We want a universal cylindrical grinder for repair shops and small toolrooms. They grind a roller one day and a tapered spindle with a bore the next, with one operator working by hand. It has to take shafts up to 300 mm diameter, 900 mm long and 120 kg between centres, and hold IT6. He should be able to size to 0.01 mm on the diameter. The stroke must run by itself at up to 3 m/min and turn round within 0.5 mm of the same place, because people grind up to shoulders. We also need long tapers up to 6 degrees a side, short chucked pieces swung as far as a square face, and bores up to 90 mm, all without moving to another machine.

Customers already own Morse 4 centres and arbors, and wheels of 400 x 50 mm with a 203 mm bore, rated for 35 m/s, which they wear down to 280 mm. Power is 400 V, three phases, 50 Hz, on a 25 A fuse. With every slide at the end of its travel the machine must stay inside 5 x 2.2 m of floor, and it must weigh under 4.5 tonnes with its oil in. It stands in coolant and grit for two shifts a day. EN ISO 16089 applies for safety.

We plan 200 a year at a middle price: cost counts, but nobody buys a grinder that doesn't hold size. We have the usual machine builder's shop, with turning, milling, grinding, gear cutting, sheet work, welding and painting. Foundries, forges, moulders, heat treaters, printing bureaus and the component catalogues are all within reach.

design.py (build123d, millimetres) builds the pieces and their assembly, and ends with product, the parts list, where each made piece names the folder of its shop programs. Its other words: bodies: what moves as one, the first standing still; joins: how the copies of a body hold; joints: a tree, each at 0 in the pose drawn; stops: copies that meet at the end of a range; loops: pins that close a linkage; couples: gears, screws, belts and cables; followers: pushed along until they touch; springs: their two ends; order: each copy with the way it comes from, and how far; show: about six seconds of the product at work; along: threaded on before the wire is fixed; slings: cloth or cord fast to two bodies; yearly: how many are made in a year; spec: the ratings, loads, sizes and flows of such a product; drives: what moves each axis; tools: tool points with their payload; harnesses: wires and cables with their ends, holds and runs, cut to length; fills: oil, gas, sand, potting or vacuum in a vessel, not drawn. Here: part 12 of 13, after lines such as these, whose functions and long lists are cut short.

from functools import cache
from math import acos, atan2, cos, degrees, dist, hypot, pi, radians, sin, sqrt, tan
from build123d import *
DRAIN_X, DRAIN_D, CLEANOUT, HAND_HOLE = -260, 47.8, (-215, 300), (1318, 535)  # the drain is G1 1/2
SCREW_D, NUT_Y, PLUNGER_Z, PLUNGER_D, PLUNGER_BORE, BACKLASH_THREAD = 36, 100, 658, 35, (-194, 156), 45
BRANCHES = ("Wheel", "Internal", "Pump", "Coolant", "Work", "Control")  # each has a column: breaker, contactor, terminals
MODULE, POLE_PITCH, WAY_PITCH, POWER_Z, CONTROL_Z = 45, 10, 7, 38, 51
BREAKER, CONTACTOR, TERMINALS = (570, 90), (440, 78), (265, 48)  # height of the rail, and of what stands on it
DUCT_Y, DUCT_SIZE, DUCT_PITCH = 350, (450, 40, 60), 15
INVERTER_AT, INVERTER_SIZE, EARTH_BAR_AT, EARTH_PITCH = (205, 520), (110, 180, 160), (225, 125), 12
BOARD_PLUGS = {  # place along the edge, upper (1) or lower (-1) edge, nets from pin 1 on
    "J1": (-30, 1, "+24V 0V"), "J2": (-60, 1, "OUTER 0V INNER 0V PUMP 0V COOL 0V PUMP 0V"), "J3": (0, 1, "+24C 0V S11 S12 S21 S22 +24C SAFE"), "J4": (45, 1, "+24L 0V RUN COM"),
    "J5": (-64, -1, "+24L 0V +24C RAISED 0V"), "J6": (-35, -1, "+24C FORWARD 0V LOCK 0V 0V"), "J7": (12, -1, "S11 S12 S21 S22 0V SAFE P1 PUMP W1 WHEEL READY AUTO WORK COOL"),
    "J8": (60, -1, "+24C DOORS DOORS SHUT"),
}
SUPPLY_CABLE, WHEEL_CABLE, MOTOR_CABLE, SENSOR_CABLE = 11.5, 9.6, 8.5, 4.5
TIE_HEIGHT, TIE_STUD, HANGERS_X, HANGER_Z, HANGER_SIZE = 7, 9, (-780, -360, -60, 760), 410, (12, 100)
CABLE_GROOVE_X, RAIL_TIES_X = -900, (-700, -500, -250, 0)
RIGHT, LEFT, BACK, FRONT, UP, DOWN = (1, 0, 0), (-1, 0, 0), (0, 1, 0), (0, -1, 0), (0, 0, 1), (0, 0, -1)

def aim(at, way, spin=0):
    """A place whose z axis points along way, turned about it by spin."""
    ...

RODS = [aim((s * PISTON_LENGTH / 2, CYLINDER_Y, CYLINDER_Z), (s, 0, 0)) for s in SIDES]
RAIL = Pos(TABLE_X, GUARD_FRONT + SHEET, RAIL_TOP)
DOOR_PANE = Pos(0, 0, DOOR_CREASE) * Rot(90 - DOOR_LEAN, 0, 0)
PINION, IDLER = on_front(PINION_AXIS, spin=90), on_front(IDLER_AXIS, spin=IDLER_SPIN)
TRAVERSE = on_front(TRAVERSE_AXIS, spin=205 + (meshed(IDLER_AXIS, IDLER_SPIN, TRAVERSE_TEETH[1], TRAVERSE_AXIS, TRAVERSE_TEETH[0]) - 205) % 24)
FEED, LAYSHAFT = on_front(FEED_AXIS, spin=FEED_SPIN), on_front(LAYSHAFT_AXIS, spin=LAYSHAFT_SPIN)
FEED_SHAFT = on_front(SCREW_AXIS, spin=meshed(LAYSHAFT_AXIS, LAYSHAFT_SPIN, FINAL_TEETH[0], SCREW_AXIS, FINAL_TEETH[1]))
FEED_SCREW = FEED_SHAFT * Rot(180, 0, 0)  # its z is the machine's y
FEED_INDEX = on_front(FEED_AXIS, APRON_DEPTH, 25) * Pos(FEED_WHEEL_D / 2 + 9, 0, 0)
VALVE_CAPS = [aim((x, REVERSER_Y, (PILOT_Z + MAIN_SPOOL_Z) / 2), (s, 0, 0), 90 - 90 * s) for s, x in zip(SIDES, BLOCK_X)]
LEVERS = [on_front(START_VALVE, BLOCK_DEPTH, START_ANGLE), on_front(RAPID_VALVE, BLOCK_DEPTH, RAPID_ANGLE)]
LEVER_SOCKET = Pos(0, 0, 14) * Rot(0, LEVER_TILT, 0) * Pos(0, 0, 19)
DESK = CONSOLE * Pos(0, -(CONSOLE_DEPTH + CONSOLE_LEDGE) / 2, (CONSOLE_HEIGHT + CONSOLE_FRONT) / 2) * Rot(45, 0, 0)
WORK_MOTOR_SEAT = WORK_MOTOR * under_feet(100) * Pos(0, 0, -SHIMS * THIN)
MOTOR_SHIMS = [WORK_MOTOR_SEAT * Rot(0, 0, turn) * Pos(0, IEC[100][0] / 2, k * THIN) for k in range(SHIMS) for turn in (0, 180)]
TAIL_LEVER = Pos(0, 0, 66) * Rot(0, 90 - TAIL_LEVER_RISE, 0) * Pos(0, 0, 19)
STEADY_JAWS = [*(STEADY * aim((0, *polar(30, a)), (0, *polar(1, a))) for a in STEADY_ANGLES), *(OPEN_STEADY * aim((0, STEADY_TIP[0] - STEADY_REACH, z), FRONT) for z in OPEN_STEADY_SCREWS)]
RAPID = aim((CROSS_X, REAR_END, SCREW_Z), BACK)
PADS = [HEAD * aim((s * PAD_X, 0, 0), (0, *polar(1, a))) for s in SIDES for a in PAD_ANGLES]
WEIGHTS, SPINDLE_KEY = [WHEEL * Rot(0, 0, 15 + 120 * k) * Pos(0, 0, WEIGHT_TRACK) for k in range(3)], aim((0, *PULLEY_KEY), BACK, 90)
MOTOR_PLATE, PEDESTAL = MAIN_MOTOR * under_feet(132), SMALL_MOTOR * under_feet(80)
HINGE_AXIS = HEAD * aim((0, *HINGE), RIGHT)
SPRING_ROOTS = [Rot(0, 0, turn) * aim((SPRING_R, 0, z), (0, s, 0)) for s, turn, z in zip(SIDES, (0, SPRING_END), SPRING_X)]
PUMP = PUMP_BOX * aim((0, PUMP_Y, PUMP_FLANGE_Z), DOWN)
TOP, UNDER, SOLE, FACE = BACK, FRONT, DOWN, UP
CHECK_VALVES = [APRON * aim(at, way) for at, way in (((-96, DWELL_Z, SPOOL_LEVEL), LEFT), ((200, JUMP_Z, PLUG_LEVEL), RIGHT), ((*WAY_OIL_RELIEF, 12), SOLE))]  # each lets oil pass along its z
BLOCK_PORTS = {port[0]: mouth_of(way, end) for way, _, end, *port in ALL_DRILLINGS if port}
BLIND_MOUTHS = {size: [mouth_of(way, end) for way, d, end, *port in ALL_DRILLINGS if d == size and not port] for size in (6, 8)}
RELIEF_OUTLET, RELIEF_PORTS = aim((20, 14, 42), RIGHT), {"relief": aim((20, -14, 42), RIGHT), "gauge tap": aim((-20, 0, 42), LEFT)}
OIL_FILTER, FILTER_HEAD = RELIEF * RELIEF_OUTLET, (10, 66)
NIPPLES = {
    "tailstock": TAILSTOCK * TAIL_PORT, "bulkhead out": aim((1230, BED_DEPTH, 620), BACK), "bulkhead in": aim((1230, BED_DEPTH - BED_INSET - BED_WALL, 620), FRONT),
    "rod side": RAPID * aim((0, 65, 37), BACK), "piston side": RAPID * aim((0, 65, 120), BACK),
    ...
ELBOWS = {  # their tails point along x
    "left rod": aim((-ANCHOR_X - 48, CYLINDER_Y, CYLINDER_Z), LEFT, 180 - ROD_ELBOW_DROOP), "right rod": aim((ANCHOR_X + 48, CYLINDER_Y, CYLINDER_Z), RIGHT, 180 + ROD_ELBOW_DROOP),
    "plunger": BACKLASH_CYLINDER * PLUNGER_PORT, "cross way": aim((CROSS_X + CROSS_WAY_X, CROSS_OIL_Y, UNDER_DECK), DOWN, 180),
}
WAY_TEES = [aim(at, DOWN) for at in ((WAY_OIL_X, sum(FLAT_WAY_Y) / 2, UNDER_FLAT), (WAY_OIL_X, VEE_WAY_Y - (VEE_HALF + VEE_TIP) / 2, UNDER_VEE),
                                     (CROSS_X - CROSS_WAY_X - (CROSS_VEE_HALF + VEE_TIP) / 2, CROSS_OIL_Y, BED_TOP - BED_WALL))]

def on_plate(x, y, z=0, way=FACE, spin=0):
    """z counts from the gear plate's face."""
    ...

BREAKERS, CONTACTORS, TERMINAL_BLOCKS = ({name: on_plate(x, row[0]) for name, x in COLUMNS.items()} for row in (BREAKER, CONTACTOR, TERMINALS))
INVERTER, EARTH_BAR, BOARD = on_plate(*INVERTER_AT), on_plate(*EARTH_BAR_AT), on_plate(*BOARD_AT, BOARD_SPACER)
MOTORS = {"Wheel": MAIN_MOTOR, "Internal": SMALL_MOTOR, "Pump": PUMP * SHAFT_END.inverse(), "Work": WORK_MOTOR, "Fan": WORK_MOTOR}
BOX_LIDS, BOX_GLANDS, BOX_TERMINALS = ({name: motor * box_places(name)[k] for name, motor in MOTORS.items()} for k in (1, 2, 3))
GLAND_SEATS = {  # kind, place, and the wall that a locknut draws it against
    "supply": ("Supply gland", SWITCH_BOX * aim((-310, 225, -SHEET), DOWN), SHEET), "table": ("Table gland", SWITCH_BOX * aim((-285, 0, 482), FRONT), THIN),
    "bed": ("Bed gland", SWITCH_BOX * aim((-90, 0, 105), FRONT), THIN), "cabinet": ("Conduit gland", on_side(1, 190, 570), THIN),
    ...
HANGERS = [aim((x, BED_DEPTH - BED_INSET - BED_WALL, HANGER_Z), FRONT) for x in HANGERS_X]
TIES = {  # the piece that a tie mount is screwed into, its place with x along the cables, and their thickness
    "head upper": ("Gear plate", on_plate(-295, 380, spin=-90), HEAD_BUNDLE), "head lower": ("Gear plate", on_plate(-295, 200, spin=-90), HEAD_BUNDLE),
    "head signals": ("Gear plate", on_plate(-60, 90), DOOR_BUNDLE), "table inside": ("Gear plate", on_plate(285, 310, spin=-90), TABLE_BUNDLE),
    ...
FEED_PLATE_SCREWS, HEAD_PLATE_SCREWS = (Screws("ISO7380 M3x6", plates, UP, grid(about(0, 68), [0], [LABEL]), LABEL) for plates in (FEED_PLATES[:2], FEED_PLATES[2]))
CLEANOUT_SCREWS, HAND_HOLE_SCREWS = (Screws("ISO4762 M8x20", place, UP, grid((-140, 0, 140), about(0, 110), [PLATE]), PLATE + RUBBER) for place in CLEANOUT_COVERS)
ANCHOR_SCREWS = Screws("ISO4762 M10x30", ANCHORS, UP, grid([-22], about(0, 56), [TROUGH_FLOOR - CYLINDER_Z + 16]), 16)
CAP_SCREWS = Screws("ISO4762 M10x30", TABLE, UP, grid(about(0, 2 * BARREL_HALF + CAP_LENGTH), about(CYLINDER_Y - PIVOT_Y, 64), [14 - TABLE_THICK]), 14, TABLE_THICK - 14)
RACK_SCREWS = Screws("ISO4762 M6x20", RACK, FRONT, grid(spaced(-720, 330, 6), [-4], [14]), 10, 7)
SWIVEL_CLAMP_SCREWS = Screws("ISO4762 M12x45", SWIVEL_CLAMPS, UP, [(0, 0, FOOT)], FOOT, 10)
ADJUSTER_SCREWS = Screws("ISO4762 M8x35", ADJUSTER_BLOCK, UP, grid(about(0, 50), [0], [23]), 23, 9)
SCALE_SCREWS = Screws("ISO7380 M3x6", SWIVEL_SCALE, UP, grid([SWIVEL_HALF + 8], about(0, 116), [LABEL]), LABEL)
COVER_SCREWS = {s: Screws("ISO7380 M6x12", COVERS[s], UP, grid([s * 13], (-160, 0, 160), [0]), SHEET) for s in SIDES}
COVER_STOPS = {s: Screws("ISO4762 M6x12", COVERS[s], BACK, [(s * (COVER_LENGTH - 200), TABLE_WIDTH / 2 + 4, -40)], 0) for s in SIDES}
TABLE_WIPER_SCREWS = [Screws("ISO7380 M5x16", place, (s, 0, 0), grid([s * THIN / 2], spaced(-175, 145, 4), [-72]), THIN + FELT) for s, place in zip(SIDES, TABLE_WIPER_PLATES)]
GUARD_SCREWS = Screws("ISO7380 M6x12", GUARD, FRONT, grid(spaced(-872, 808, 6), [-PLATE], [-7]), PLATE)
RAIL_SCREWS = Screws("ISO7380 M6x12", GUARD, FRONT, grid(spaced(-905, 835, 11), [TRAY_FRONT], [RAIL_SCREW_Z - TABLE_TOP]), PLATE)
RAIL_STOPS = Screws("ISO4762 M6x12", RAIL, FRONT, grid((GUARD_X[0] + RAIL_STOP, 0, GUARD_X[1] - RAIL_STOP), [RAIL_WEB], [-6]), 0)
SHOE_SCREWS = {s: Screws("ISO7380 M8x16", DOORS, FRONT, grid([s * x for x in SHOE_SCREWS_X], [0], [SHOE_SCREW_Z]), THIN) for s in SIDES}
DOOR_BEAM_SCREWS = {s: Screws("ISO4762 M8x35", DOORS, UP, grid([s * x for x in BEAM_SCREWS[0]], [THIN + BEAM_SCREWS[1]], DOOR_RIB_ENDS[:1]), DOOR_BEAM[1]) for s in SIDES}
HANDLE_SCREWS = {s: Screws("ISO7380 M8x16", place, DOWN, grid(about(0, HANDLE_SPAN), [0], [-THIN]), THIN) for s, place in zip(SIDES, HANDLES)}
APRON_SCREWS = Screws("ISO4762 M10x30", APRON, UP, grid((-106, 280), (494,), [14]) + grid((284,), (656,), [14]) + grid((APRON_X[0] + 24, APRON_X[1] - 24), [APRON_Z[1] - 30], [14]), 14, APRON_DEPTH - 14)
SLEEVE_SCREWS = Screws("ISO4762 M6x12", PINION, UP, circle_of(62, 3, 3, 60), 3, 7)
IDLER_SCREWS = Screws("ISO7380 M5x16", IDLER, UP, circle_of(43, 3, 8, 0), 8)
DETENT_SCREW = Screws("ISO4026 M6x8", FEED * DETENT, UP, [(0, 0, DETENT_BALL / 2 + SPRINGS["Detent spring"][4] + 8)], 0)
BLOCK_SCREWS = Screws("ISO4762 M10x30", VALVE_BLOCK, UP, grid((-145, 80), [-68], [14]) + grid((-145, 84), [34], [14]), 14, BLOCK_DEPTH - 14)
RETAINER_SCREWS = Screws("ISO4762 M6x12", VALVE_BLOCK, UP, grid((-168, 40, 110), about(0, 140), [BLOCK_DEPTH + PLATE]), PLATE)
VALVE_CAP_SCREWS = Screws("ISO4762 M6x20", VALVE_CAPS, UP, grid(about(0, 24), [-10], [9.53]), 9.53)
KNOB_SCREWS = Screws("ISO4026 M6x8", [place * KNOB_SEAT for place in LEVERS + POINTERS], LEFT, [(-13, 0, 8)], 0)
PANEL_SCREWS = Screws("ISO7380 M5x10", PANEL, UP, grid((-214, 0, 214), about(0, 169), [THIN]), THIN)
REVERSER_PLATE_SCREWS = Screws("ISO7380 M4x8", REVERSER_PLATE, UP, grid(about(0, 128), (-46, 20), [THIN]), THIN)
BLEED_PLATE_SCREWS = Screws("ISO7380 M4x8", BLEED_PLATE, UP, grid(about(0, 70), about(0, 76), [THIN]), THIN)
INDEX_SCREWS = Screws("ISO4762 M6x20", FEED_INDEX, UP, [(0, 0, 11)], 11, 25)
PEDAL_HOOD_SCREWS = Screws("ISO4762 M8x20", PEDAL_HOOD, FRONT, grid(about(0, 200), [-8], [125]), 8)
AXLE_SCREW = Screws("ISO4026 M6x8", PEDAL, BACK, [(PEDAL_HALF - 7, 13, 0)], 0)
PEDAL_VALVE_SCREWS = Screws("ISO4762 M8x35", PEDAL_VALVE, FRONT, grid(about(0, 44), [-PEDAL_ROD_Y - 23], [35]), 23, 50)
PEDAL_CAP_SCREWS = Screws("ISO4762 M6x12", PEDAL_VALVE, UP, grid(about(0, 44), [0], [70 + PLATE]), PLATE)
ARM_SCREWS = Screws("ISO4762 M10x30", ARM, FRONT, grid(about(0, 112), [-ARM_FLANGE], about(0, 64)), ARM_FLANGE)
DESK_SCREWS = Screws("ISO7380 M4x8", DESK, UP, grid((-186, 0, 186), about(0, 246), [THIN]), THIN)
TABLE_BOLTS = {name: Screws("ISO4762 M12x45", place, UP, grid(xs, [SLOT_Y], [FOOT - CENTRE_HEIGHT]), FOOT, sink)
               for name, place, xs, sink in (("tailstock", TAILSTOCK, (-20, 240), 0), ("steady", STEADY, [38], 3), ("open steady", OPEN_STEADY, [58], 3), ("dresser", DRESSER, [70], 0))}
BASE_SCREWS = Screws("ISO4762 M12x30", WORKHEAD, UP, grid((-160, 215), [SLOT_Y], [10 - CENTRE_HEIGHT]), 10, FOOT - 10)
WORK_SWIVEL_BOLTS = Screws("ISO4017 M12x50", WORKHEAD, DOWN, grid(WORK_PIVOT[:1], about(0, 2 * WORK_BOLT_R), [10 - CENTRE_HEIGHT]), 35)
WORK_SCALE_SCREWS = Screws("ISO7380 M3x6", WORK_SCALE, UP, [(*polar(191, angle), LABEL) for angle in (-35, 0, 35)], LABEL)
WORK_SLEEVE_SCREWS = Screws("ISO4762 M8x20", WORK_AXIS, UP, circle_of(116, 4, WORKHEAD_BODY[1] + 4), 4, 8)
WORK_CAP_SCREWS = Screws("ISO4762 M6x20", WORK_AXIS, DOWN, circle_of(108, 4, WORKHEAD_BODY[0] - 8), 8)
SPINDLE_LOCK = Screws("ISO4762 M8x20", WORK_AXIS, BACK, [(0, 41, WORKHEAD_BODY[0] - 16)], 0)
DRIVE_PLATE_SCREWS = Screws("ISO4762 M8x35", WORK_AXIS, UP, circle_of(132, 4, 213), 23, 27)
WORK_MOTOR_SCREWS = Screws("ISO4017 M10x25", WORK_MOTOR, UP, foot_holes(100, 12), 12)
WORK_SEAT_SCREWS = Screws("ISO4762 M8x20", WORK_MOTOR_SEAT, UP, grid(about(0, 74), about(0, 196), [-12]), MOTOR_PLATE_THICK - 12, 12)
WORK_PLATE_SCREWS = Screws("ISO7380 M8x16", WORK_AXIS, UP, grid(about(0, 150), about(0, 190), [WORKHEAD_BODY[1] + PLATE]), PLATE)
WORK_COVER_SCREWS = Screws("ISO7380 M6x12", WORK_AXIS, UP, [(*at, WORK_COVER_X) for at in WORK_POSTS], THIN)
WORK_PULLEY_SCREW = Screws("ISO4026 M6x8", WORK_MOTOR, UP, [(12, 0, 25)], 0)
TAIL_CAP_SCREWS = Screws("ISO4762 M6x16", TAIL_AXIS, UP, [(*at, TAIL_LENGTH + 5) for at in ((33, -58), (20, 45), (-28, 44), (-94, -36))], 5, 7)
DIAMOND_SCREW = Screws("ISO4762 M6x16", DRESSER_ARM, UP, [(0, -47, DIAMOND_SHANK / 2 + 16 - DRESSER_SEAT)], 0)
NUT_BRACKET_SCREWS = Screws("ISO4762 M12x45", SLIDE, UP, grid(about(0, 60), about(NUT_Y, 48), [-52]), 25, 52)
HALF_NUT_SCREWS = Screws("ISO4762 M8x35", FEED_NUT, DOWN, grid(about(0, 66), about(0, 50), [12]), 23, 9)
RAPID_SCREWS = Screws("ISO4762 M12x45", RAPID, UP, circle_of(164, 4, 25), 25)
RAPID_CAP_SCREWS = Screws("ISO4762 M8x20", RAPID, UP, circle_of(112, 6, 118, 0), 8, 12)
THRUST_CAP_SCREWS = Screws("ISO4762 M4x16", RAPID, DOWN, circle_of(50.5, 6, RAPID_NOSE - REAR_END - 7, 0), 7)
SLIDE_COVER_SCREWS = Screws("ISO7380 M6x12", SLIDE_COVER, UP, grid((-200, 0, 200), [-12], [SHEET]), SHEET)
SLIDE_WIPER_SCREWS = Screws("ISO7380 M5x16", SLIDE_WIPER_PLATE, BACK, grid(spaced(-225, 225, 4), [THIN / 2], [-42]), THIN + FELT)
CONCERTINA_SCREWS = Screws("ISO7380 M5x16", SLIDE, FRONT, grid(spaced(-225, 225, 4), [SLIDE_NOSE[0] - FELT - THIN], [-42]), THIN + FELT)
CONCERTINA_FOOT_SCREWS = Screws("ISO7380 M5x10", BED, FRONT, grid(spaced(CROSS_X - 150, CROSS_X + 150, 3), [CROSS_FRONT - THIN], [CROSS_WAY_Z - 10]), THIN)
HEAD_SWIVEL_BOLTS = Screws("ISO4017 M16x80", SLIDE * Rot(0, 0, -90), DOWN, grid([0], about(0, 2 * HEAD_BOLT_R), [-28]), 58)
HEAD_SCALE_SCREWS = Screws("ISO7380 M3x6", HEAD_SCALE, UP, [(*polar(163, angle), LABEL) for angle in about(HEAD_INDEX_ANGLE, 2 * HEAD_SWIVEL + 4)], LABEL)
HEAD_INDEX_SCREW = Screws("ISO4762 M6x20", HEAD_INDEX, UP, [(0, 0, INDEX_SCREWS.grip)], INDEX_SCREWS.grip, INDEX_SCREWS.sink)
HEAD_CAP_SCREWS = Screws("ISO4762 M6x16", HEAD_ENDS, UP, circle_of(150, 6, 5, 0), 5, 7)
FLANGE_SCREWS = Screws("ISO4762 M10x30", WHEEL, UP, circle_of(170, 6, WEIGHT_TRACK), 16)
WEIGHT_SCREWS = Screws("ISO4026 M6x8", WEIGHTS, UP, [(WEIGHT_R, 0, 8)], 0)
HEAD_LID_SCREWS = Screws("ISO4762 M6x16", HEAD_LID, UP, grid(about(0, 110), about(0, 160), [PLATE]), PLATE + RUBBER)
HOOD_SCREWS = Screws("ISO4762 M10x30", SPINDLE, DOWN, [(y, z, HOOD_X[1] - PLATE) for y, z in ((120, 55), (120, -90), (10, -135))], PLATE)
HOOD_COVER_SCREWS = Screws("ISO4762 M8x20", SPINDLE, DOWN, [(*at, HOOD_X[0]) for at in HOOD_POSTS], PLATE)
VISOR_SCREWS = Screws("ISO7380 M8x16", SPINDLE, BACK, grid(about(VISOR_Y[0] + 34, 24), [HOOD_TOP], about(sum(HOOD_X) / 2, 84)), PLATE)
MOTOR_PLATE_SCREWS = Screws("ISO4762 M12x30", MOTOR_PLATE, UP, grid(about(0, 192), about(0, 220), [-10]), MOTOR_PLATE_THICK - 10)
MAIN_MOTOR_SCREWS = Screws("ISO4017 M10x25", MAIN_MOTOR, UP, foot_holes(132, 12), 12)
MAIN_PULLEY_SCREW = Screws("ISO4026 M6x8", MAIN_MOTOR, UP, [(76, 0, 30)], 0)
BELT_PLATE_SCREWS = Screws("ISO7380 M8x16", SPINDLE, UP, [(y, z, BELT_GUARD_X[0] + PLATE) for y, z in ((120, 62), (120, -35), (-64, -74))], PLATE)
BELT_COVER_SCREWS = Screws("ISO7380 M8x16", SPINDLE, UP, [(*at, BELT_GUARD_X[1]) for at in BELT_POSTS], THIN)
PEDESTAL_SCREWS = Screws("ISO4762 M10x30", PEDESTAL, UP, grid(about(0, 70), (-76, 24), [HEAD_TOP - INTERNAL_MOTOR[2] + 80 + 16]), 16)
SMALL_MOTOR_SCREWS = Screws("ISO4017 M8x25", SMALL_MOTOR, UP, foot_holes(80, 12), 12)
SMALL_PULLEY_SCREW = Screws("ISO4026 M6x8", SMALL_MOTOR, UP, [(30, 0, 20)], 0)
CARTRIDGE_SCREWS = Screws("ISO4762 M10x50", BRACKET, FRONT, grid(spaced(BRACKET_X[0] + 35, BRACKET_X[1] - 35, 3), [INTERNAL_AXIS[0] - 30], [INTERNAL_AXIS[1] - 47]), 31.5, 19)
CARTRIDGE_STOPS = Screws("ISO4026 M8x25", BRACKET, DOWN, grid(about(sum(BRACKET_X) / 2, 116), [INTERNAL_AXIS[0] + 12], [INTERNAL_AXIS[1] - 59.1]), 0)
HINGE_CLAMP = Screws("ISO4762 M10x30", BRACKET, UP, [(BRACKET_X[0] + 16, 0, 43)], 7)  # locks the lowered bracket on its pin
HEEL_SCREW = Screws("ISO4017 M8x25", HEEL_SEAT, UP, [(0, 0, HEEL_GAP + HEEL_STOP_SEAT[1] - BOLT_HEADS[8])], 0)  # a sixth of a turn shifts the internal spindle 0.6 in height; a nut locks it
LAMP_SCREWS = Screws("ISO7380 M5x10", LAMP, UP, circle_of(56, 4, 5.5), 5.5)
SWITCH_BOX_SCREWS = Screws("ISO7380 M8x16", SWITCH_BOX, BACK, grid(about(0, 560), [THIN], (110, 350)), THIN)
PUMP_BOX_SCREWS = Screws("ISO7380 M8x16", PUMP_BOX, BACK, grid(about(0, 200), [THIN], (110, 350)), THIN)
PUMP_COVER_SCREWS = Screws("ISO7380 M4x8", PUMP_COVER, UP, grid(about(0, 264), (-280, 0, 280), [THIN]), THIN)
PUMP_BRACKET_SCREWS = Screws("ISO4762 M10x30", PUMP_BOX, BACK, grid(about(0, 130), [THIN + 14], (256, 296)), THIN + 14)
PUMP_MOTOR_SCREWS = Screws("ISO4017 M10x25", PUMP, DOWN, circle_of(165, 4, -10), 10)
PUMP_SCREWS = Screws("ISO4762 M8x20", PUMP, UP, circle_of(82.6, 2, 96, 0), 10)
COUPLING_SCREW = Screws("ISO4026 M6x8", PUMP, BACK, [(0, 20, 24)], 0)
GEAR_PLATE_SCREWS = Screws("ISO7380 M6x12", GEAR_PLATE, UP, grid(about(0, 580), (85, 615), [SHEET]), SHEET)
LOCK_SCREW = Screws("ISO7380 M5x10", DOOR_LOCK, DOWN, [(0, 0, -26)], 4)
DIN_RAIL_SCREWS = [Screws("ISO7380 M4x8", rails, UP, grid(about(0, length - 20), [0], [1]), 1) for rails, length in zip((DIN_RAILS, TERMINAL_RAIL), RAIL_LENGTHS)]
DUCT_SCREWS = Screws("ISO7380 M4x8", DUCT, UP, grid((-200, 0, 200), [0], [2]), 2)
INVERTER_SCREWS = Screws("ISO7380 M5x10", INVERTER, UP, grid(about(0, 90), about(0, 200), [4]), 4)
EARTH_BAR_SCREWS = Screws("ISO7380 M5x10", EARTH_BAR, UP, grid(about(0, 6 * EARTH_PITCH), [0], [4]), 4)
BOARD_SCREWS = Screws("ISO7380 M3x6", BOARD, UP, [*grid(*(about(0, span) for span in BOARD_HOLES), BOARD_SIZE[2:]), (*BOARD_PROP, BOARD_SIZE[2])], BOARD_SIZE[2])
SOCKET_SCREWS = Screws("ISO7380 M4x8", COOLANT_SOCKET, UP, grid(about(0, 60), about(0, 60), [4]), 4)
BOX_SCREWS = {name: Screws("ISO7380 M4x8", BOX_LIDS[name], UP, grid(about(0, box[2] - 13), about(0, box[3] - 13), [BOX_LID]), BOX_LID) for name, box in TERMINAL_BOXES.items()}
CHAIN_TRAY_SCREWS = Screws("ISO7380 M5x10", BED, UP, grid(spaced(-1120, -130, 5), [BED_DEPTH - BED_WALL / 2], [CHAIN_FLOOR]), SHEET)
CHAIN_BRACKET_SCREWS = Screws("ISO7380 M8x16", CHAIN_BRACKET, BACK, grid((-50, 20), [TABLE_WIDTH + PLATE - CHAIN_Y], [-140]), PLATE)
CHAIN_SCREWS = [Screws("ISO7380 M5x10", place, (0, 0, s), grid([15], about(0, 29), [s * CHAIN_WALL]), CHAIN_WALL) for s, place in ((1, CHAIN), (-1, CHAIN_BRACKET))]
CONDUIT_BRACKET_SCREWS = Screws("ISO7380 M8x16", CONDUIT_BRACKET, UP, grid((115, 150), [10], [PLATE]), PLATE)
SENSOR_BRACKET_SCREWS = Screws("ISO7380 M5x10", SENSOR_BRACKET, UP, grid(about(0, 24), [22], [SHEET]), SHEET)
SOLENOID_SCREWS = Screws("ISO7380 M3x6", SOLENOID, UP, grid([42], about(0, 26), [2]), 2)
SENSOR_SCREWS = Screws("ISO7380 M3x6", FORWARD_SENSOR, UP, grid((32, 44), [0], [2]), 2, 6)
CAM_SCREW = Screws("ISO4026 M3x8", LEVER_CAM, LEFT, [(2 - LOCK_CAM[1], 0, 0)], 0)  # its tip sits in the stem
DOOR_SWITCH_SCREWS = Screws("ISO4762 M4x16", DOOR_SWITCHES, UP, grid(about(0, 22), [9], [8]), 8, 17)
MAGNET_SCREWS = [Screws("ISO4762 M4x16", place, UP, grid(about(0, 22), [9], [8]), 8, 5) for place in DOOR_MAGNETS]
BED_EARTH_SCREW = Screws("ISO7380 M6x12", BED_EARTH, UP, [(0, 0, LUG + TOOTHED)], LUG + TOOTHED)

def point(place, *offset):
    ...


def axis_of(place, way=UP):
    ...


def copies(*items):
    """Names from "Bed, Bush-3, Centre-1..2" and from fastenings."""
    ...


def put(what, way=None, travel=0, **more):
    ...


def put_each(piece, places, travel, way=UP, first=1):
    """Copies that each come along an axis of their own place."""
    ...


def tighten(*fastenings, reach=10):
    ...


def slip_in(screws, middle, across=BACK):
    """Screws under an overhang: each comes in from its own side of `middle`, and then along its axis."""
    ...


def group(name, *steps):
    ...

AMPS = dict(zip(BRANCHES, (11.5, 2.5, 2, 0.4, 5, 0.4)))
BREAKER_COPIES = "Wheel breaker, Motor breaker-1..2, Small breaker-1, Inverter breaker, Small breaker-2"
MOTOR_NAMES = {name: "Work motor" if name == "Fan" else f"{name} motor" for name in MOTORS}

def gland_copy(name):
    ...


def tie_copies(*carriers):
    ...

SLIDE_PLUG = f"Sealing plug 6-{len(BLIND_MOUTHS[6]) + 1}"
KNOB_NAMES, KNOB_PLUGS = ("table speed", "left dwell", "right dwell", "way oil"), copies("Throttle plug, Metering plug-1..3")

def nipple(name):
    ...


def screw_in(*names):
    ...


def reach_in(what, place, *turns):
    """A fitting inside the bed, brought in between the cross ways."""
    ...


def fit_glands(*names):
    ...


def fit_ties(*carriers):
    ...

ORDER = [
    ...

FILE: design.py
    screw_in("bulkhead out"), put(nipple("bulkhead in"), path=[[0, -20, 0], [HAND_HOLE[0] - NIPPLES["bulkhead in"].position.X, 0, 0], [0, 120, 0]]),
    group("vee way tee", put("Hose tee-2")),  # it stands close to the trough's wall, and gets its onward hose on the bench
    *(reach_in(name, place, (place.position.X, place.position.Y, 440)) for name, place in zip(("Hose tee-1", "@vee way tee", "Hose tee-3", "Hose elbow-4"), [*WAY_TEES, ELBOWS["cross way"]])),
    *(group(f"hanger {k}", put(f"Cable hanger-{k}"), put(mount, FRONT, 20)) for k, mount in enumerate(copies(tie_copies("Cable hanger")), 1)),
    *(reach_in(f"@hanger {k}", place, (x, 280, HANGER_Z), (x, 280, 440)) for k, (place, x) in enumerate(zip(HANGERS, HANGERS_X), 1)),
    # Cross feed
    put("Sleeve bush", path=[[0, 250, 0], [0, 0, 300]]), put("Feed shaft", BACK, 1400),
    group("backlash cylinder", put("Backlash cylinder"), put("Plunger seal", BACK, 20)), put("@backlash cylinder", path=[[0, 380, 0], [0, 0, 250]]),
    reach_in("Hose elbow-3", ELBOWS["plunger"], (220, 335, PLUNGER_Z), (220, 335, 440)), put("Backlash plunger", path=[[0, 160, 0], [0, 0, 250]]), put("Rapid cylinder", BACK, 40),
    put("Cylinder O-ring-4", BACK, 120), tighten(RAPID_SCREWS),
    group("feed screw", put("Feed screw"), put("Screw key", axis_of(FEED_SCREW, RIGHT), 50), put("Thrust cap", BACK, 60), put("Screw inner ring-1, Screw outer ring-1", BACK, 60),
          put("Screw inner ring-2, Screw outer ring-2", BACK, 60), put("Screw locknut", BACK, 30), put("Rapid piston", BACK, 60), put("Rapid piston seal", BACK, 30),
          slip_in(THRUST_CAP_SCREWS, RAPID, RIGHT)),
    put("@feed screw", BACK, 920), put("Rapid cap seal", BACK, 20), put("Rapid cylinder cap", BACK, 30), tighten(RAPID_CAP_SCREWS), screw_in("rod side", "piston side"),
    group("half nut", put("Nut bracket"), put("Half nut", DOWN, 20), tighten(HALF_NUT_SCREWS)), put("@half nut", UP, 250), put("Latch stud-3", BACK, 100),
    group("slide", put("Cross slide"), put(SLIDE_PLUG, RIGHT, 15), tighten(HEAD_SWIVEL_BOLTS)), put("@slide", UP, 100),
    put("Slide wiper-1", FRONT, 320), put("Slide wiper-2", BACK, 180), put("Slide wiper plate", BACK, 180), put("Concertina", FRONT, 320),
    tighten(SLIDE_WIPER_SCREWS, CONCERTINA_SCREWS, CONCERTINA_FOOT_SCREWS), put("Slide cover", UP, 120), tighten(NUT_BRACKET_SCREWS, SLIDE_COVER_SCREWS),
    # Table drive and tables
    group("left cap", put("Cylinder cap-1"), put("Rod seal-1", LEFT, 20), put("Cylinder O-ring-2", RIGHT, 20)),
    group("right cap", put("Cylinder cap-2"), put("Rod seal-2", RIGHT, 20), put("Cylinder O-ring-3", LEFT, 20)),
    group("cylinder", put("Table piston"), put("Cylinder O-ring-1", LEFT, 40), put_each("Piston rod", RODS, 30), put("Cylinder barrel", LEFT, 1750), put("@left cap", LEFT, 600),
          put("@right cap", RIGHT, 1000), put_each("Rod anchor", RODS, 100), put_each("Rod nut", RODS * 2, 40), put_each("Hose elbow", RODS, 20)),
    put("@cylinder", UP, 200), tighten(ANCHOR_SCREWS),
    group("pinion", put("Pinion sleeve"), put("Rack pinion", BACK, 220)), put("@pinion", FRONT, 200), tighten(SLEEVE_SCREWS),
    group("table", put("Lower table"), put("Rack", DOWN, 40), put("Cross pin-9..10", FRONT, 40), tighten(RACK_SCREWS), put("Pivot pin, Slot pin-1", UP, 50), put("Scupper-1..3", UP, 120),
          *(put(f"{name}-{k}", way, 40) for name in ("Table wiper", "Table wiper plate") for k, way in ((1, LEFT), (2, RIGHT))), tighten(*TABLE_WIPER_SCREWS)),
    put("@table", UP, 250), tighten(CAP_SCREWS),
    put("T-nut 10-1", LEFT, 1100), put("T-nut 10-2", RIGHT, 700),
    group("adjuster", put("Adjuster screw"), put("Adjuster nut", BACK, 180), put("Adjuster post", BACK, 30)), put("@adjuster", UP, 60), put("Adjuster block", UP, 60), tighten(ADJUSTER_SCREWS),
    put("Swivel table", UP, 100), put("Swivel scale", UP, 60), tighten(SCALE_SCREWS), put("Dowel pin-4..5", UP, 40), put("Swivel clamp-1..2", UP, 80), tighten(SWIVEL_CLAMP_SCREWS),
    *(group(f"way cover {k}", put(f"{side} way cover"), put(f"Clinch nut-{k}", BACK, 20)) for k, side in ((1, "Left"), (2, "Right"))),
    put("@way cover 1", LEFT, 550), put("@way cover 2", RIGHT, 950), put("Left inner cover", LEFT, 600), put("Right inner cover", RIGHT, 600), put("Oil lid", UP, 20),
    tighten(*COVER_SCREWS.values(), *COVER_STOPS.values()), fit_ties("Right way cover"),
    # Valves, gears and apron
    put("Final gear", FRONT, 60), put("Cross pin-6", axis_of(FEED_SHAFT, RIGHT), 130),
    group("layshaft", put("Layshaft"), put("Final pinion", BACK, 70), put("Fine gear", FRONT, 100), put("Coarse gear", FRONT, 70), put("Cross pin-3..5", axis_of(LAYSHAFT, RIGHT), 120)),
    put("@layshaft", FRONT, 80),
    group("idler cylinder", put("Idler cylinder"), screw_in("idler cylinder")), put("@idler cylinder", FRONT, 100), tighten(IDLER_SCREWS), put("Traverse gear", FRONT, 60), put("Cross pin-2", DOWN, 100),
    group("idler gears", put("Idler pinion"), put("Gear key-1", axis_of(IDLER, BACK), 20), put("Idler gear", FRONT, 30)),
    group("idler", put("Idler piston"), put("Idler seal", BACK, 20), put("@idler gears", FRONT, 90), put("Idler clip", axis_of(IDLER, LEFT), 30), put("Idler washer", FRONT, 50)),
    put("@idler", FRONT, 80), put("Idler spring", FRONT, 60),
    *(group(f"plug {k}", put(plug), put(f"Plug seal-{k}", BACK, 60)) for k, plug in enumerate(copies("Start plug, Rapid plug", *KNOB_PLUGS), 1)),
    group("valves", put("Valve block"), put_each("Check valve", CHECK_VALVES, 45), *(put_each(f"Sealing plug {d}", places, 15) for d, places in BLIND_MOUTHS.items()), screw_in(*BLOCK_PORTS),
          put("Pilot spool, Reversing spool", LEFT, 380), put("Spool bore seal-1..2", LEFT, 20), put("Spool bore seal-3..4", RIGHT, 20),
          put("Drain seal-1..7", BACK, 20), put_each("Valve cap", VALVE_CAPS, 20), put("Stop pin-1..6", FRONT, 30),
          *(put(f"@plug {k}", FRONT, 70) for k in range(1, 7)), put("Plug retainer", FRONT, 60), tighten(VALVE_CAP_SCREWS, RETAINER_SCREWS),
          put("Lever cam", FRONT, 60), tighten(CAM_SCREW), put("Solenoid, Solenoid plunger, Forward sensor", FRONT, 60), tighten(SOLENOID_SCREWS, SENSOR_SCREWS)),
    put("@valves", FRONT, 150), tighten(BLOCK_SCREWS), put("Reversing lever", UP, 220), put("Wave washer", path=[[0, -10, 0], [0, 0, 220]]), put("Reverser stud", FRONT, 130),
    group("treadle", put("Pedal"), put("Pedal rod", UP, 30), put("Rod pin-2", LEFT, 160)),
    group("pedal", put("Pedal hood"), put("@treadle", DOWN, 320), put("Pedal axle", RIGHT, 320), tighten(AXLE_SCREW)), put("@pedal", FRONT, 160), tighten(PEDAL_HOOD_SCREWS),
    put("Locknut M8-3", UP, 30),
    group("pedal valve", put("Pedal valve"), put("Pedal spool seal", DOWN, 20), put("Drain seal-8..9", BACK, 20), screw_in("pedal in", "pedal out")), put("@pedal valve", FRONT, 160), tighten(PEDAL_VALVE_SCREWS),
    put("Pedal spring", UP, 350), put("Pedal spool", UP, 500), put("Pedal cap seal", UP, 20), put("Pedal valve cap", UP, 20), tighten(PEDAL_CAP_SCREWS),
    group("change gear", put("Change pinion"), put("Gear key-2", axis_of(FEED, BACK), 20), put("Change gear", FRONT, 30)),
    group("apron", put("Apron"), put("Bush-3, Bush-5, Bush-7", BACK, 140), put("Bush-4, Bush-6", FRONT, 40), put("Traverse shaft, Feed wheel shaft", BACK, 220),
          put("Shift rod", FRONT, 160), put("@change gear", BACK, 100), put("Rod pin-1", path=[[40 * v for v in axis_of(FEED, LEFT)], [0, 0, -40], [0, 100, 0]])),
    put("@apron", FRONT, 200), tighten(APRON_SCREWS), put("Valve panel, Feed plate", FRONT, 100), put("Bleed plate", FRONT, 160), put("Bleed valve, Feed plate-2", UP, 60),
    group("reverser plate", put("Reverser plate"), put("Lever boot", UP, 30)), put("@reverser plate", UP, 120),
    tighten(PANEL_SCREWS, FEED_PLATE_SCREWS, REVERSER_PLATE_SCREWS, BLEED_PLATE_SCREWS),
    put("Left dog, Right dog", FRONT, 40), put("Locknut M8-1..2", FRONT, 40), put("Dog screw-1", LEFT, 80), put("Dog screw-2", RIGHT, 80), put("Clamp lever-1..2", FRONT, 60),
    put("Lever hub-1..2, Pointer knob-1..4", FRONT, 80), tighten(KNOB_SCREWS), put_each("Lever handle", [place * LEVER_SOCKET for place in LEVERS], 20),
    group("feed handwheel", put("Feed handwheel"), put("Feed dial", BACK, 30), put("Dial circlip", BACK, 15)), put("Traverse handwheel", FRONT, 70), put("@feed handwheel", FRONT, 90),
    put("Cross pin-1", axis_of(TRAVERSE, RIGHT), 160), put("Handwheel pin", axis_of(FEED, RIGHT), 150), put("Crank handle-1..2, Thumb screw, Shift knob", FRONT, 50),
    *(put(name, axis_of(FEED, LEFT), 150) for name in copies("Detent ball, Detent spring", DETENT_SCREW)), put("Feed index-1", axis_of(FEED_INDEX, RIGHT), 50), tighten(INDEX_SCREWS),
    # Wheelhead
    group("left bearing cap", put("Bearing cap-1"), put("Stop pin-7, Thrust wave spring", RIGHT, 20), put("Thrust ring-1", RIGHT, 20), put("Spindle seal-1", LEFT, 20), put("Bearing cap seal-1", RIGHT, 30)),
    group("right bearing cap", put("Bearing cap-2"), put("Stop pin-8", LEFT, 20), put("Thrust ring-2", LEFT, 20), put("Spindle seal-2", RIGHT, 20), put("Bearing cap seal-2", LEFT, 30)),
    group("wheelhead", put("Wheelhead housing"), put("Bearing pad-1..3", LEFT, 120), put("Bearing pad-4..6", RIGHT, 140), put("Wheel spindle", RIGHT, 650), put_each("Pad screw", PADS, 200),
          put_each("Lock screw", PADS, 160), put("@left bearing cap", LEFT, 160), put("@right bearing cap", RIGHT, 170),
          put("Lid gasket", UP, 90), put("Wheelhead lid", UP, 90), put("Drain plug", RIGHT, 50), tighten(HEAD_CAP_SCREWS, HEAD_LID_SCREWS),
          put("Filler cap", UP, 30), put("Oil glass-2, Oil glass lens-2", FRONT, 30), put("Feed plate-3", FRONT, 20), tighten(HEAD_PLATE_SCREWS)),
    put("@wheelhead", UP, 150), put("Nut M16-1..2", UP, 320), put("Wheelhead scale, Feed index-2", UP, 320), tighten(HEAD_SCALE_SCREWS, HEAD_INDEX_SCREW),
    group("hood", put("Hood back"), put("Hood post-1..3", LEFT, 20), put("Hood rim", LEFT, 140), put("Hood visor", LEFT, 140), tighten(VISOR_SCREWS)), put("@hood", LEFT, 150), tighten(HOOD_SCREWS),
    group("wheel flange", put("Wheel flange"), *(put(f"Balance weight-{k}", path=[[5 * v for v in axis_of(place, LEFT)], [-20, 0, 0]]) for k, place in enumerate(WEIGHTS, 1)), tighten(WEIGHT_SCREWS)),
    group("wheel", put("Wheel hub"), put("Blotter-1", LEFT, 80), put("Grinding wheel", LEFT, 80), put("Blotter-2", LEFT, 40), put("@wheel flange", LEFT, 40), tighten(FLANGE_SCREWS)),
    put("@wheel", LEFT, 160), put("Wheel nut", LEFT, 70),
    put("Coolant cock, Cock handle", UP, 40), put("Coolant nozzle", path=[[0, 0, -20], [-120, 0, 0]]),
    group("hood cover", put("Hood cover"), put("Hood dome", LEFT, 20)), put("@hood cover", LEFT, 40), tighten(HOOD_COVER_SCREWS),
    put("Motor plate", UP, 150), tighten(MOTOR_PLATE_SCREWS), put("Wheel motor, Wheel motor shaft", UP, 150), slip_in(MAIN_MOTOR_SCREWS, MOTOR_PLATE),
    group("belt guard plate", put("Belt guard plate"), put("Belt guard post-1..2", RIGHT, 20)), put("@belt guard plate", RIGHT, 130), tighten(BELT_PLATE_SCREWS),
    put("Spindle key", path=[[0, 0, 10], [110, 0, 0]]), put("Spindle pulley, Wheel motor pulley", RIGHT, 130), put("Pulley nut", RIGHT, 50), tighten(MAIN_PULLEY_SCREW),
    put("Wheel belt-1..4", in_place="wound"),  # these and the work belts are endless, and are laid over the pulleys with the motor slackened
    group("belt guard", put("Belt guard"), put("Belt guard nose-1..2", LEFT, 130)), put("@belt guard", RIGHT, 140), tighten(BELT_COVER_SCREWS),
    group("sensor", put("Sensor bracket"), put("Bracket sensor", FRONT, 30), put("Sensor nut-1", FRONT, 40), put("Sensor nut-2", BACK, 30)),
    group("conduit bracket", put("Conduit bracket"), fit_glands("head"), put("Coolant nipple", UP, 20), put("Coolant coupling", DOWN, 20)),
    put("@sensor", UP, 200), put("@conduit bracket", UP, 300), tighten(SENSOR_BRACKET_SCREWS, CONDUIT_BRACKET_SCREWS), fit_ties("Wheelhead housing", "Motor plate"),
    put("Motor pedestal", UP, 200), slip_in(PEDESTAL_SCREWS, PEDESTAL, RIGHT), put("Internal motor, Internal motor shaft", UP, 80), put("Flat pulley", RIGHT, 60),
    tighten(SMALL_PULLEY_SCREW),
    *(put(name, path=[[0, 0, 26], [3 * x, 0, 0], [0, 100 * y, 0]]) for name, (x, y) in zip(SMALL_MOTOR_SCREWS.names, ((1, -1), (1, 1), (-1, -1), (-1, 1)))),
    group("stop screw", put(HEEL_SCREW), put("Locknut M8-4", BACK, 30)), put("@stop screw", FRONT, 40),
    group("bracket", put("Internal bracket"), put("Cartridge, Cartridge shaft", RIGHT, 260), tighten(CARTRIDGE_SCREWS, CARTRIDGE_STOPS, HINGE_CLAMP)),
    put("Bracket spring", path=[[0, 0, 65], [0, -200, 0]]), put("@bracket", axis_of(HINGE_AXIS * SPRING_ROOTS[1]), 90), put("Hinge pin", RIGHT, 240), put("Bracket latch", path=[[-10, 0, 0], [0, -160, 0]]),
    put("Latch stud", FRONT, 40),
    put("Lamp foot, Lamp head", UP, 100), tighten(LAMP_SCREWS),
    # Workhead, tailstock, steadies and dresser
    *(put(f"T-nut 14-{k}", LEFT, travel) for k, travel in ((5, 850), (6, 720), (2, 480), (1, 100))), *(put(f"T-nut 14-{k}", RIGHT, travel) for k, travel in ((7, 430), (3, 320), (4, 60))),
    group("workhead base", put("Workhead base"), put("Workhead scale", UP, 20), tighten(WORK_SCALE_SCREWS, WORK_SWIVEL_BOLTS)), put("@workhead base", UP, 60), tighten(BASE_SCREWS),
    group("work spindle", put("Work spindle"), put("Spindle bearing-1", LEFT, 280)),
    group("work guard", put("Work guard plate"), put("Work guard post-1..8", RIGHT, 20)), group("drive plate", put("Drive plate"), put("Drive plate seal", LEFT, 40)),

    group("workhead", put("Workhead body"), put("@work spindle", RIGHT, 290), put("Spindle bearing-2", LEFT, 70), put("Spindle locknut", LEFT, 50), put("Spindle end cap", LEFT, 50),
          put("Pulley sleeve", RIGHT, 160), tighten(WORK_CAP_SCREWS, SPINDLE_LOCK, WORK_SLEEVE_SCREWS), put("Work motor seat", UP, 30), tighten(WORK_SEAT_SCREWS), put_each("Motor shim", MOTOR_SHIMS, 20),
          put("Work motor, Work motor shaft", UP, 40), slip_in(WORK_MOTOR_SCREWS, WORK_MOTOR_SEAT), put("@work guard", RIGHT, 160), tighten(WORK_PLATE_SCREWS),
          put("Work pulley, Work motor pulley", RIGHT, 140),
          put("Pulley inner ring-1, Pulley outer ring-1", RIGHT, 140), put("Pulley inner ring-2, Pulley outer ring-2", RIGHT, 120), put("Pulley locknut", RIGHT, 100),
          tighten(WORK_PULLEY_SCREW), put("Work belt-1..3", in_place="wound"), put("Lower work cover, Upper work cover", RIGHT, 150), tighten(WORK_COVER_SCREWS),
          put("@drive plate", RIGHT, 100), tighten(DRIVE_PLATE_SCREWS), put("Driver pin, Centre-1", RIGHT, 120), put("Centre nut-1", RIGHT, 60)),
    put("@workhead", UP, 80), put("Nut M12-1", path=[[0, 0, 18], [0, -80, 0]]), put("Nut M12-2", path=[[0, 0, 18], [0, 80, 0]]),
    group("tail cap", put("Tailstock cap"), put("Pressure screw", LEFT, 70)),
    group("quill arm", put("Quill arm"), put("Slot pin-2", UP, 30)), group("quill", put("Quill"), put("Quill seal", RIGHT, 140), put("Quill nose seal", LEFT, 80), put("@quill arm", DOWN, 30)),
    group("tailstock", put("Tailstock body"), put("@quill", RIGHT, 310), put("Quill key", UP, 40), put("Lever shaft", UP, 130),
          put("Cross pin-8", RIGHT, 90), put("Tail lever hub", UP, 40),
          put("Cross pin-7", FRONT, 70), put("Tail lever", axis_of(TAIL_LEVER), 40), put("Lever grip", axis_of(TAIL_LEVER), 30), put("Quill spring", RIGHT, 160), put("@tail cap", RIGHT, 60),
          tighten(TAIL_CAP_SCREWS), put("Star knob", RIGHT, 30), put("Centre-2", LEFT, 120), put("Centre nut-2", LEFT, 60), put("Oiler, Hose nipple-1", UP, 90)),
    put("@tailstock", UP, 500),
    *(group(f"jaw {k}", put(f"Steady screw-{k}"), put(f"Steady locknut-{k}", axis_of(place, DOWN), 90), put(f"Steady tip-{k}", axis_of(place, DOWN), 30)) for k,
      place in enumerate(STEADY_JAWS, 1)),
    group("steady", put("Steady base"), put("Steady cap", UP, 40), put("Dowel pin-3", RIGHT, 50), put("Steady knob", UP, 90),
          *(put(f"@jaw {k}", axis_of(place), 100) for k, place in enumerate(STEADY_JAWS[:3], 1))),
    group("open steady", put("Open steady"), put("@jaw 4, @jaw 5", FRONT, 110), put("Steady jaw", LEFT, 60), put("Latch stud-2", LEFT, 60)),
    group("dresser", put("Dresser stand"), put("Pivot pin-2", UP, 50), put("Dresser arm", UP, 40), put("Steady knob-2", FRONT, 80), put("Diamond holder", BACK, 50),
          tighten(DIAMOND_SCREW), put("Lever handle-3", UP, 20)),
    put("@steady", UP, 500), put("@open steady", UP, 500), put("@dresser", UP, 500), tighten(*TABLE_BOLTS.values()),
    # Splash guard and console
    group("rail", put("Door rail"), put("Door switch-1..2", BACK, 20), tighten(DOOR_SWITCH_SCREWS), fit_ties("Door rail")),
    put("Splash tray", UP, 120), put("@rail", UP, 60), tighten(GUARD_SCREWS, RAIL_SCREWS),
    *(group(f"{side.lower()} door", put(f"{side} door"), put(f"Door beam-{k}", BACK, 20), put(f"Door rib-{2 * k - 1}..{2 * k}", BACK, 20),
            put(f"Window gasket-{k}", axis_of(DOOR_PANE), 30), put(f"Window-{k}", axis_of(DOOR_PANE), 30), put(f"Door handle-{k}", FRONT, 20),
            put(f"{side} door shoe", BACK, 30), put(f"Door magnet-{k}", BACK, 20), tighten(HANDLE_SCREWS[s], SHOE_SCREWS[s], DOOR_BEAM_SCREWS[s], MAGNET_SCREWS[k - 1]))
      for k, s, side in ((1, -1, "Left"), (2, 1, "Right"))),
    put(RAIL_STOPS.names[1], FRONT, 40), put("@left door", LEFT, 950), put("@right door", RIGHT, 900), put(", ".join(RAIL_STOPS.names[::2]), FRONT, 40),
    group("desk", put("Console desk"), put("Panel nut-1..6", axis_of(DESK, DOWN), 20)),
    group("console", put("Console arm"), put("Arm flange", BACK, 20), put("Console post", UP, 100), put("Console floor", UP, 20), put("@desk", UP, 40),
          put("Console side-1", LEFT, 20), put("Console side-2", RIGHT, 20)),
    put("@console", FRONT, 250), tighten(ARM_SCREWS), put(gland_copy("console"), UP, 300),
    # Pump and switchgear
    group("pump cabinet", put("Pump cabinet floor"), put("Pump cabinet", UP, 20), put("Pump cabinet side", RIGHT, 50), put("Panel nut-7..12", path=[[0, -10, 0], [0, 0, 700]]),
          put("Pump cabinet lid", UP, 60), put("Grommet", DOWN, 20), fit_glands("pump cabinet")),
    put("@pump cabinet", BACK, 900), put("Gauge", FRONT, 40),
    *(put(name, path=[[0, 60, 0], [0, 0, -100], [0, 300, 0]]) for name in ("Gauge coupling", "Hose nipple-8")), tighten(PUMP_BOX_SCREWS),
    group("relief valve", put("Relief valve"), put("Oil filter", axis_of(OIL_FILTER), 20), screw_in("pump", *RELIEF_PORTS)),
    group("pump motor", put("Pump motor, Pump motor shaft"), fit_glands("Pump"), put("Pump coupling", DOWN, 50), tighten(COUPLING_SCREW)),
    group("pump", put("Pump bracket"), put("Pump, Pump shaft", DOWN, 40), put("@pump motor", UP, 100),
          slip_in(PUMP_MOTOR_SCREWS, PUMP), tighten(PUMP_SCREWS),
          put("@relief valve", RIGHT, 90), put("Suction elbow", LEFT, 90)),
    put("@pump", BACK, 360), *(put(name, path=[[0, 35, 0], [0, 0, -20], [0, 320, 0]]) for name in PUMP_BRACKET_SCREWS.names[1::2]),
    *(put(name, BACK, 380) for name in PUMP_BRACKET_SCREWS.names[::2]),
    group("chain tray", put("Chain tray"), fit_ties("Chain tray"), put("Energy chain", UP, 30), put("Chain bracket", UP, 180), fit_ties("Chain bracket"), tighten(*CHAIN_SCREWS)),
    fit_glands("Work", "Fan"), put("@chain tray", UP, 250), tighten(CHAIN_TRAY_SCREWS, CHAIN_BRACKET_SCREWS),
    group("switch cabinet", put("Switch cabinet"), put("Panel nut-13..16", path=[[-10, 0, 0], [0, 0, -150]]), put("Gear plate post-1..4", BACK, 300), put("Switch cabinet floor", DOWN, 20),
          put("Earth stud-1", UP, 700), put("Earth stud-3", DOWN, 20), put("Cabinet sill-1..2", BACK, 20), put("Switch cabinet lid", UP, 40), fit_glands("supply", "table", "bed", "cabinet")),
    put("@switch cabinet", BACK, 100), tighten(SWITCH_BOX_SCREWS, reach=320),
    group("switchgear", put("Gear plate"), put("DIN rail-1..2, Terminal rail, Wiring duct, Inverter, Earth bar, Board spacer-1..5", BACK, 30), fit_ties("Gear plate"),
          put("Interlock board", BACK, 30), tighten(*DIN_RAIL_SCREWS, DUCT_SCREWS, INVERTER_SCREWS, EARTH_BAR_SCREWS, BOARD_SCREWS),
          *(put(name, BACK, 100) for name in copies(BREAKER_COPIES, "Contactor-1..5, Power supply, Safety relay, Terminal block-1..5")), put("Busbar", UP, 30)),
    put("@switchgear", path=[[0, 20, 0], [0, 0, -21], [0, 300, 0]]), put(GEAR_PLATE_SCREWS, path=[[0, 200, 0], [0, 0, -25], [0, 150, 0]]),
    put("Main switch, Outlet filter", LEFT, 60), put("Ring nut-11", path=[[60, 0, 0], [0, 120, 0]]), put("Main switch block", path=[[60, 0, 0], [0, 120, 0]]),
    put("Filter fan, Coolant socket", RIGHT, 60), tighten(SOCKET_SCREWS, reach=120),
    # The cables are laid, then all that covers their ends is shut
    fit_glands("Internal", "Wheel"), put("Duct cover", BACK, 260),
    *(put(lid, axis_of(BOX_LIDS[name]), 60) + tighten(BOX_SCREWS[name]) for name, lid in zip(MOTORS, copies("Wheel motor lid, Small motor lid-1..2, Work motor lid, Fan box lid"))),
    put("Cleanout gasket-2", BACK, 20), put("Pump cover, Cleanout cover-2", BACK, 30), tighten(PUMP_COVER_SCREWS, HAND_HOLE_SCREWS),
    group("buttons", put("Button plate"), put("Emergency stop, Stop button-1..2, Start button-1..2, Selector switch-1..2, Pilot light, Speed dial", axis_of(DESK), 60),
          put("Keypad, Keypad display", axis_of(DESK), 60), put("Ring nut-1..9", axis_of(DESK, DOWN), 60)),
    put("@buttons", axis_of(DESK), 70), tighten(DESK_SCREWS),
    group("cabinet door", put("Cabinet door"), put("Earth stud-2", FRONT, 30), put("Lock housing, Lock barrel", BACK, 40), put("Ring nut-10", FRONT, 40),
          put("Lock tongue", FRONT, 20), tighten(LOCK_SCREW), put("Toothed washer-2", FRONT, 30), put("Earth nut-2", FRONT, 30)),
    *(put(name, path=[[0, 0, 60], [0, 200, 0]]) for name in ("Toothed washer-1", "Earth nut-1")), put("Toothed washer-3", DOWN, 20), put("Earth nut-3", DOWN, 20),
    group("bed earth", put(BED_EARTH_SCREW), put("Toothed washer-4", FRONT, 20)), put("@bed earth", BACK, 30),
    put("@cabinet door", path=[[-13, 0, 0], [0, 40, 0]]), put("Hinge foot-1, Hinge top-1", LEFT, 40), put("Hinge foot-2, Hinge top-2", LEFT, 40),
    put("Door seal", RIGHT, 700),  # stuck into the open door once the hinges are welded, not slid in
]


def joins(how, *pairs):
    """Each pair: the copies that are joined, and what they are joined to."""
    return [[copy, *copies(to), how] for many, to in pairs for copy in copies(many)]


def flow(start, end, opened, shut):
    return {"of": "oil", "bar": 10, "bore": 3, "in": point(NIPPLES[start], 0, 0, 20), "out": point(NIPPLES[end], 0, 0, 20), "open": opened, "shut": shut}


# ---------------------------------------------------------------- Wiring

PHASES, EARTH = (("L1", "brown"), ("L2", "black"), ("L3", "grey")), "green-yellow"
ON_BENCH, BEFORE_APRON, BEFORE_LIDS = "Busbar-1", "Pedal valve cap-1", gland_copy("Wheel")  # when the gear plate is wired, the oil lines are laid, and the cables
DOOR_PLUG = RAIL * aim((CABLE_GROOVE_X + 90, 24, -72), RIGHT)


def wire_end(on, place, by="ferrule", pitch=POLE_PITCH, **more):
    """The wires leave along z of the place, and stand in a row along its x."""
    return {"on": copies(on)[0], "by": by, "at": point(place), "out": axis_of(place), "row": axis_of(place, RIGHT), "pitch": pitch, **more}


def rail_end(on, place, row, way, x=0, z=POWER_Z, pitch=POLE_PITCH):
    return wire_end(on, place * aim((x, way[1] * row[1] / 2, z), way), pitch=pitch)


def field_end(name):
    """Under a branch's terminals: three phases and earth."""
    return rail_end(f"Terminal block-{BRANCHES.index(name) + 1}", TERMINAL_BLOCKS[name], TERMINALS, UNDER, WAY_PITCH / 2, pitch=WAY_PITCH)


def motor_end(name):
    return wire_end(MOTOR_NAMES[name], BOX_TERMINALS[name], pitch=WAY_PITCH)


def earth_end(way):
    return wire_end("Earth bar", EARTH_BAR * Pos((way - 2.5) * EARTH_PITCH, 0, 16))


def board_ends(*refs):
    return {ref: {"board": "Interlock board-1", "ref": ref, "out": axis_of(BOARD, (0, BOARD_PLUGS[ref][1], 0)), "keyed": "coding pegs", "fitted_in_place": True} for ref in refs}


def fork(place, **more):
    return {"at": point(place), "along": axis_of(place), **more}


def glands(*names):
    return {name: fork(GLAND_SEATS[name][1] * Pos(0, 0, 7), by=gland_copy(name)) for name in names}


def ties(*names):
    return {name: fork(TIES[name][1] * aim((0, 0, TIE_HEIGHT + TIES[name][2] / 2), RIGHT), tie=f"Tie mount-{list(TIES).index(name) + 1}") for name in names}


def duct_points(y, z, *xs):
    return [point(on_plate(x, DUCT_Y + y, z)) for x in xs]


def duct_slot(x, z, *ys):
    return [point(on_plate(x, DUCT_Y + y, z)) for y in ys]


def in_duct(*via):
    return {"via": list(via), "in": "Wiring duct-1"}


def phase_wires(net, start, end, mm2, amps):
    return [[f"{net} {phase}", f"{start}.{k}", f"{end}.{k}", f"{mm2} mm2 {colour}", amps] for k, (phase, colour) in enumerate(PHASES, 1)]


def motor_cable(net, start, end, amps, kind="4x1.5 cable", d=MOTOR_CABLE):
    cores = [[f"{net} {phase}", str(k), str(k), colour, amps] for k, (phase, colour) in enumerate(PHASES, 1)]
    return {"kind": kind, "d": d, "from": start, "to": end, "cores": [*cores, ["PE", "4", "4", EARTH]]}


def board_nets(ref, first, count):
    return list(enumerate(BOARD_PLUGS[ref][2].split(), 1))[first - 1:first - 1 + count]


def board_cable(kind, ref, first, end, colours, amps, d=SENSOR_CABLE):
    """From a run of pins of one of the board's plugs."""
    cores = [[net, str(pin), str(k + 1), colours[k], amps] for k, (pin, net) in enumerate(board_nets(ref, first, len(colours)))]
    return {"kind": kind, "d": d, "from": ref, "to": end, "cores": cores}


def board_wires(ref, first, count, end, amps):
    return [[net, f"{ref}.{pin}", f"{end}.{k}", f"0.75 mm2 {'white' if net == '0V' else 'blue'}", amps] for k, (pin, net) in enumerate(board_nets(ref, first, count), 1)]


def in_cabinet(places):
    """Ends and holds that wait for the switch cabinet."""
    return {name: {**place, "after": BEFORE_LIDS} for name, place in places.items()}


def covered(cover, *via):
    return {"via": list(via), "cover": cover}


def harness(name, ends, runs, holds=None, after=BEFORE_LIDS, **conductors):
    return {"name": name, "after": after, "ends": ends, "holds": holds or {}, "runs": runs, **conductors}


def link(name, start, end, branch):
    """Three short wires straight down a branch's column."""
    return harness(f"{branch} {name}", {"upper": start, "lower": end}, [["upper", round(dist(start["at"], end["at"]) - 9), "lower"]], after=ON_BENCH,
                   wires=phase_wires(f"{branch} {name}", "upper", "lower", 2.5 if branch == "Wheel" else 1.5, AMPS[branch]))


SWITCHES = dict(zip(BRANCHES, copies("Contactor-1..5, Power supply")))
SENSOR_CORES, TWO_CORES = ("brown", "black", "blue"), ("brown", "blue")
CONSOLE_DEVICES = {  # in the order of the holes in the button plate, with the nets on their terminals
    "Emergency stop-1": "S11 S12 S21 S22", "Stop button-1": "SAFE P1", "Start button-1": "P1 PUMP", "Selector switch-1": "READY WORK AUTO",
    "Pilot light-1": "PUMP 0V", "Stop button-2": "PUMP W1", "Start button-2": "W1 WHEEL", "Selector switch-2": "READY COOL AUTO"}


def console_wires():
    """Each core goes to the first device of its net, and is looped on to the others."""
    wires = []
    for core, net in board_nets("J7", 1, 14):
        chain = [f"cores.{core}", *(f"{name}.{nets.split().index(net) + 1}" for name, nets in CONSOLE_DEVICES.items() if net in nets.split())]
        wires += [[net, start, end, "0.5 mm2 black", 0.6] for start, end in zip(chain, chain[1:])]
    return wires
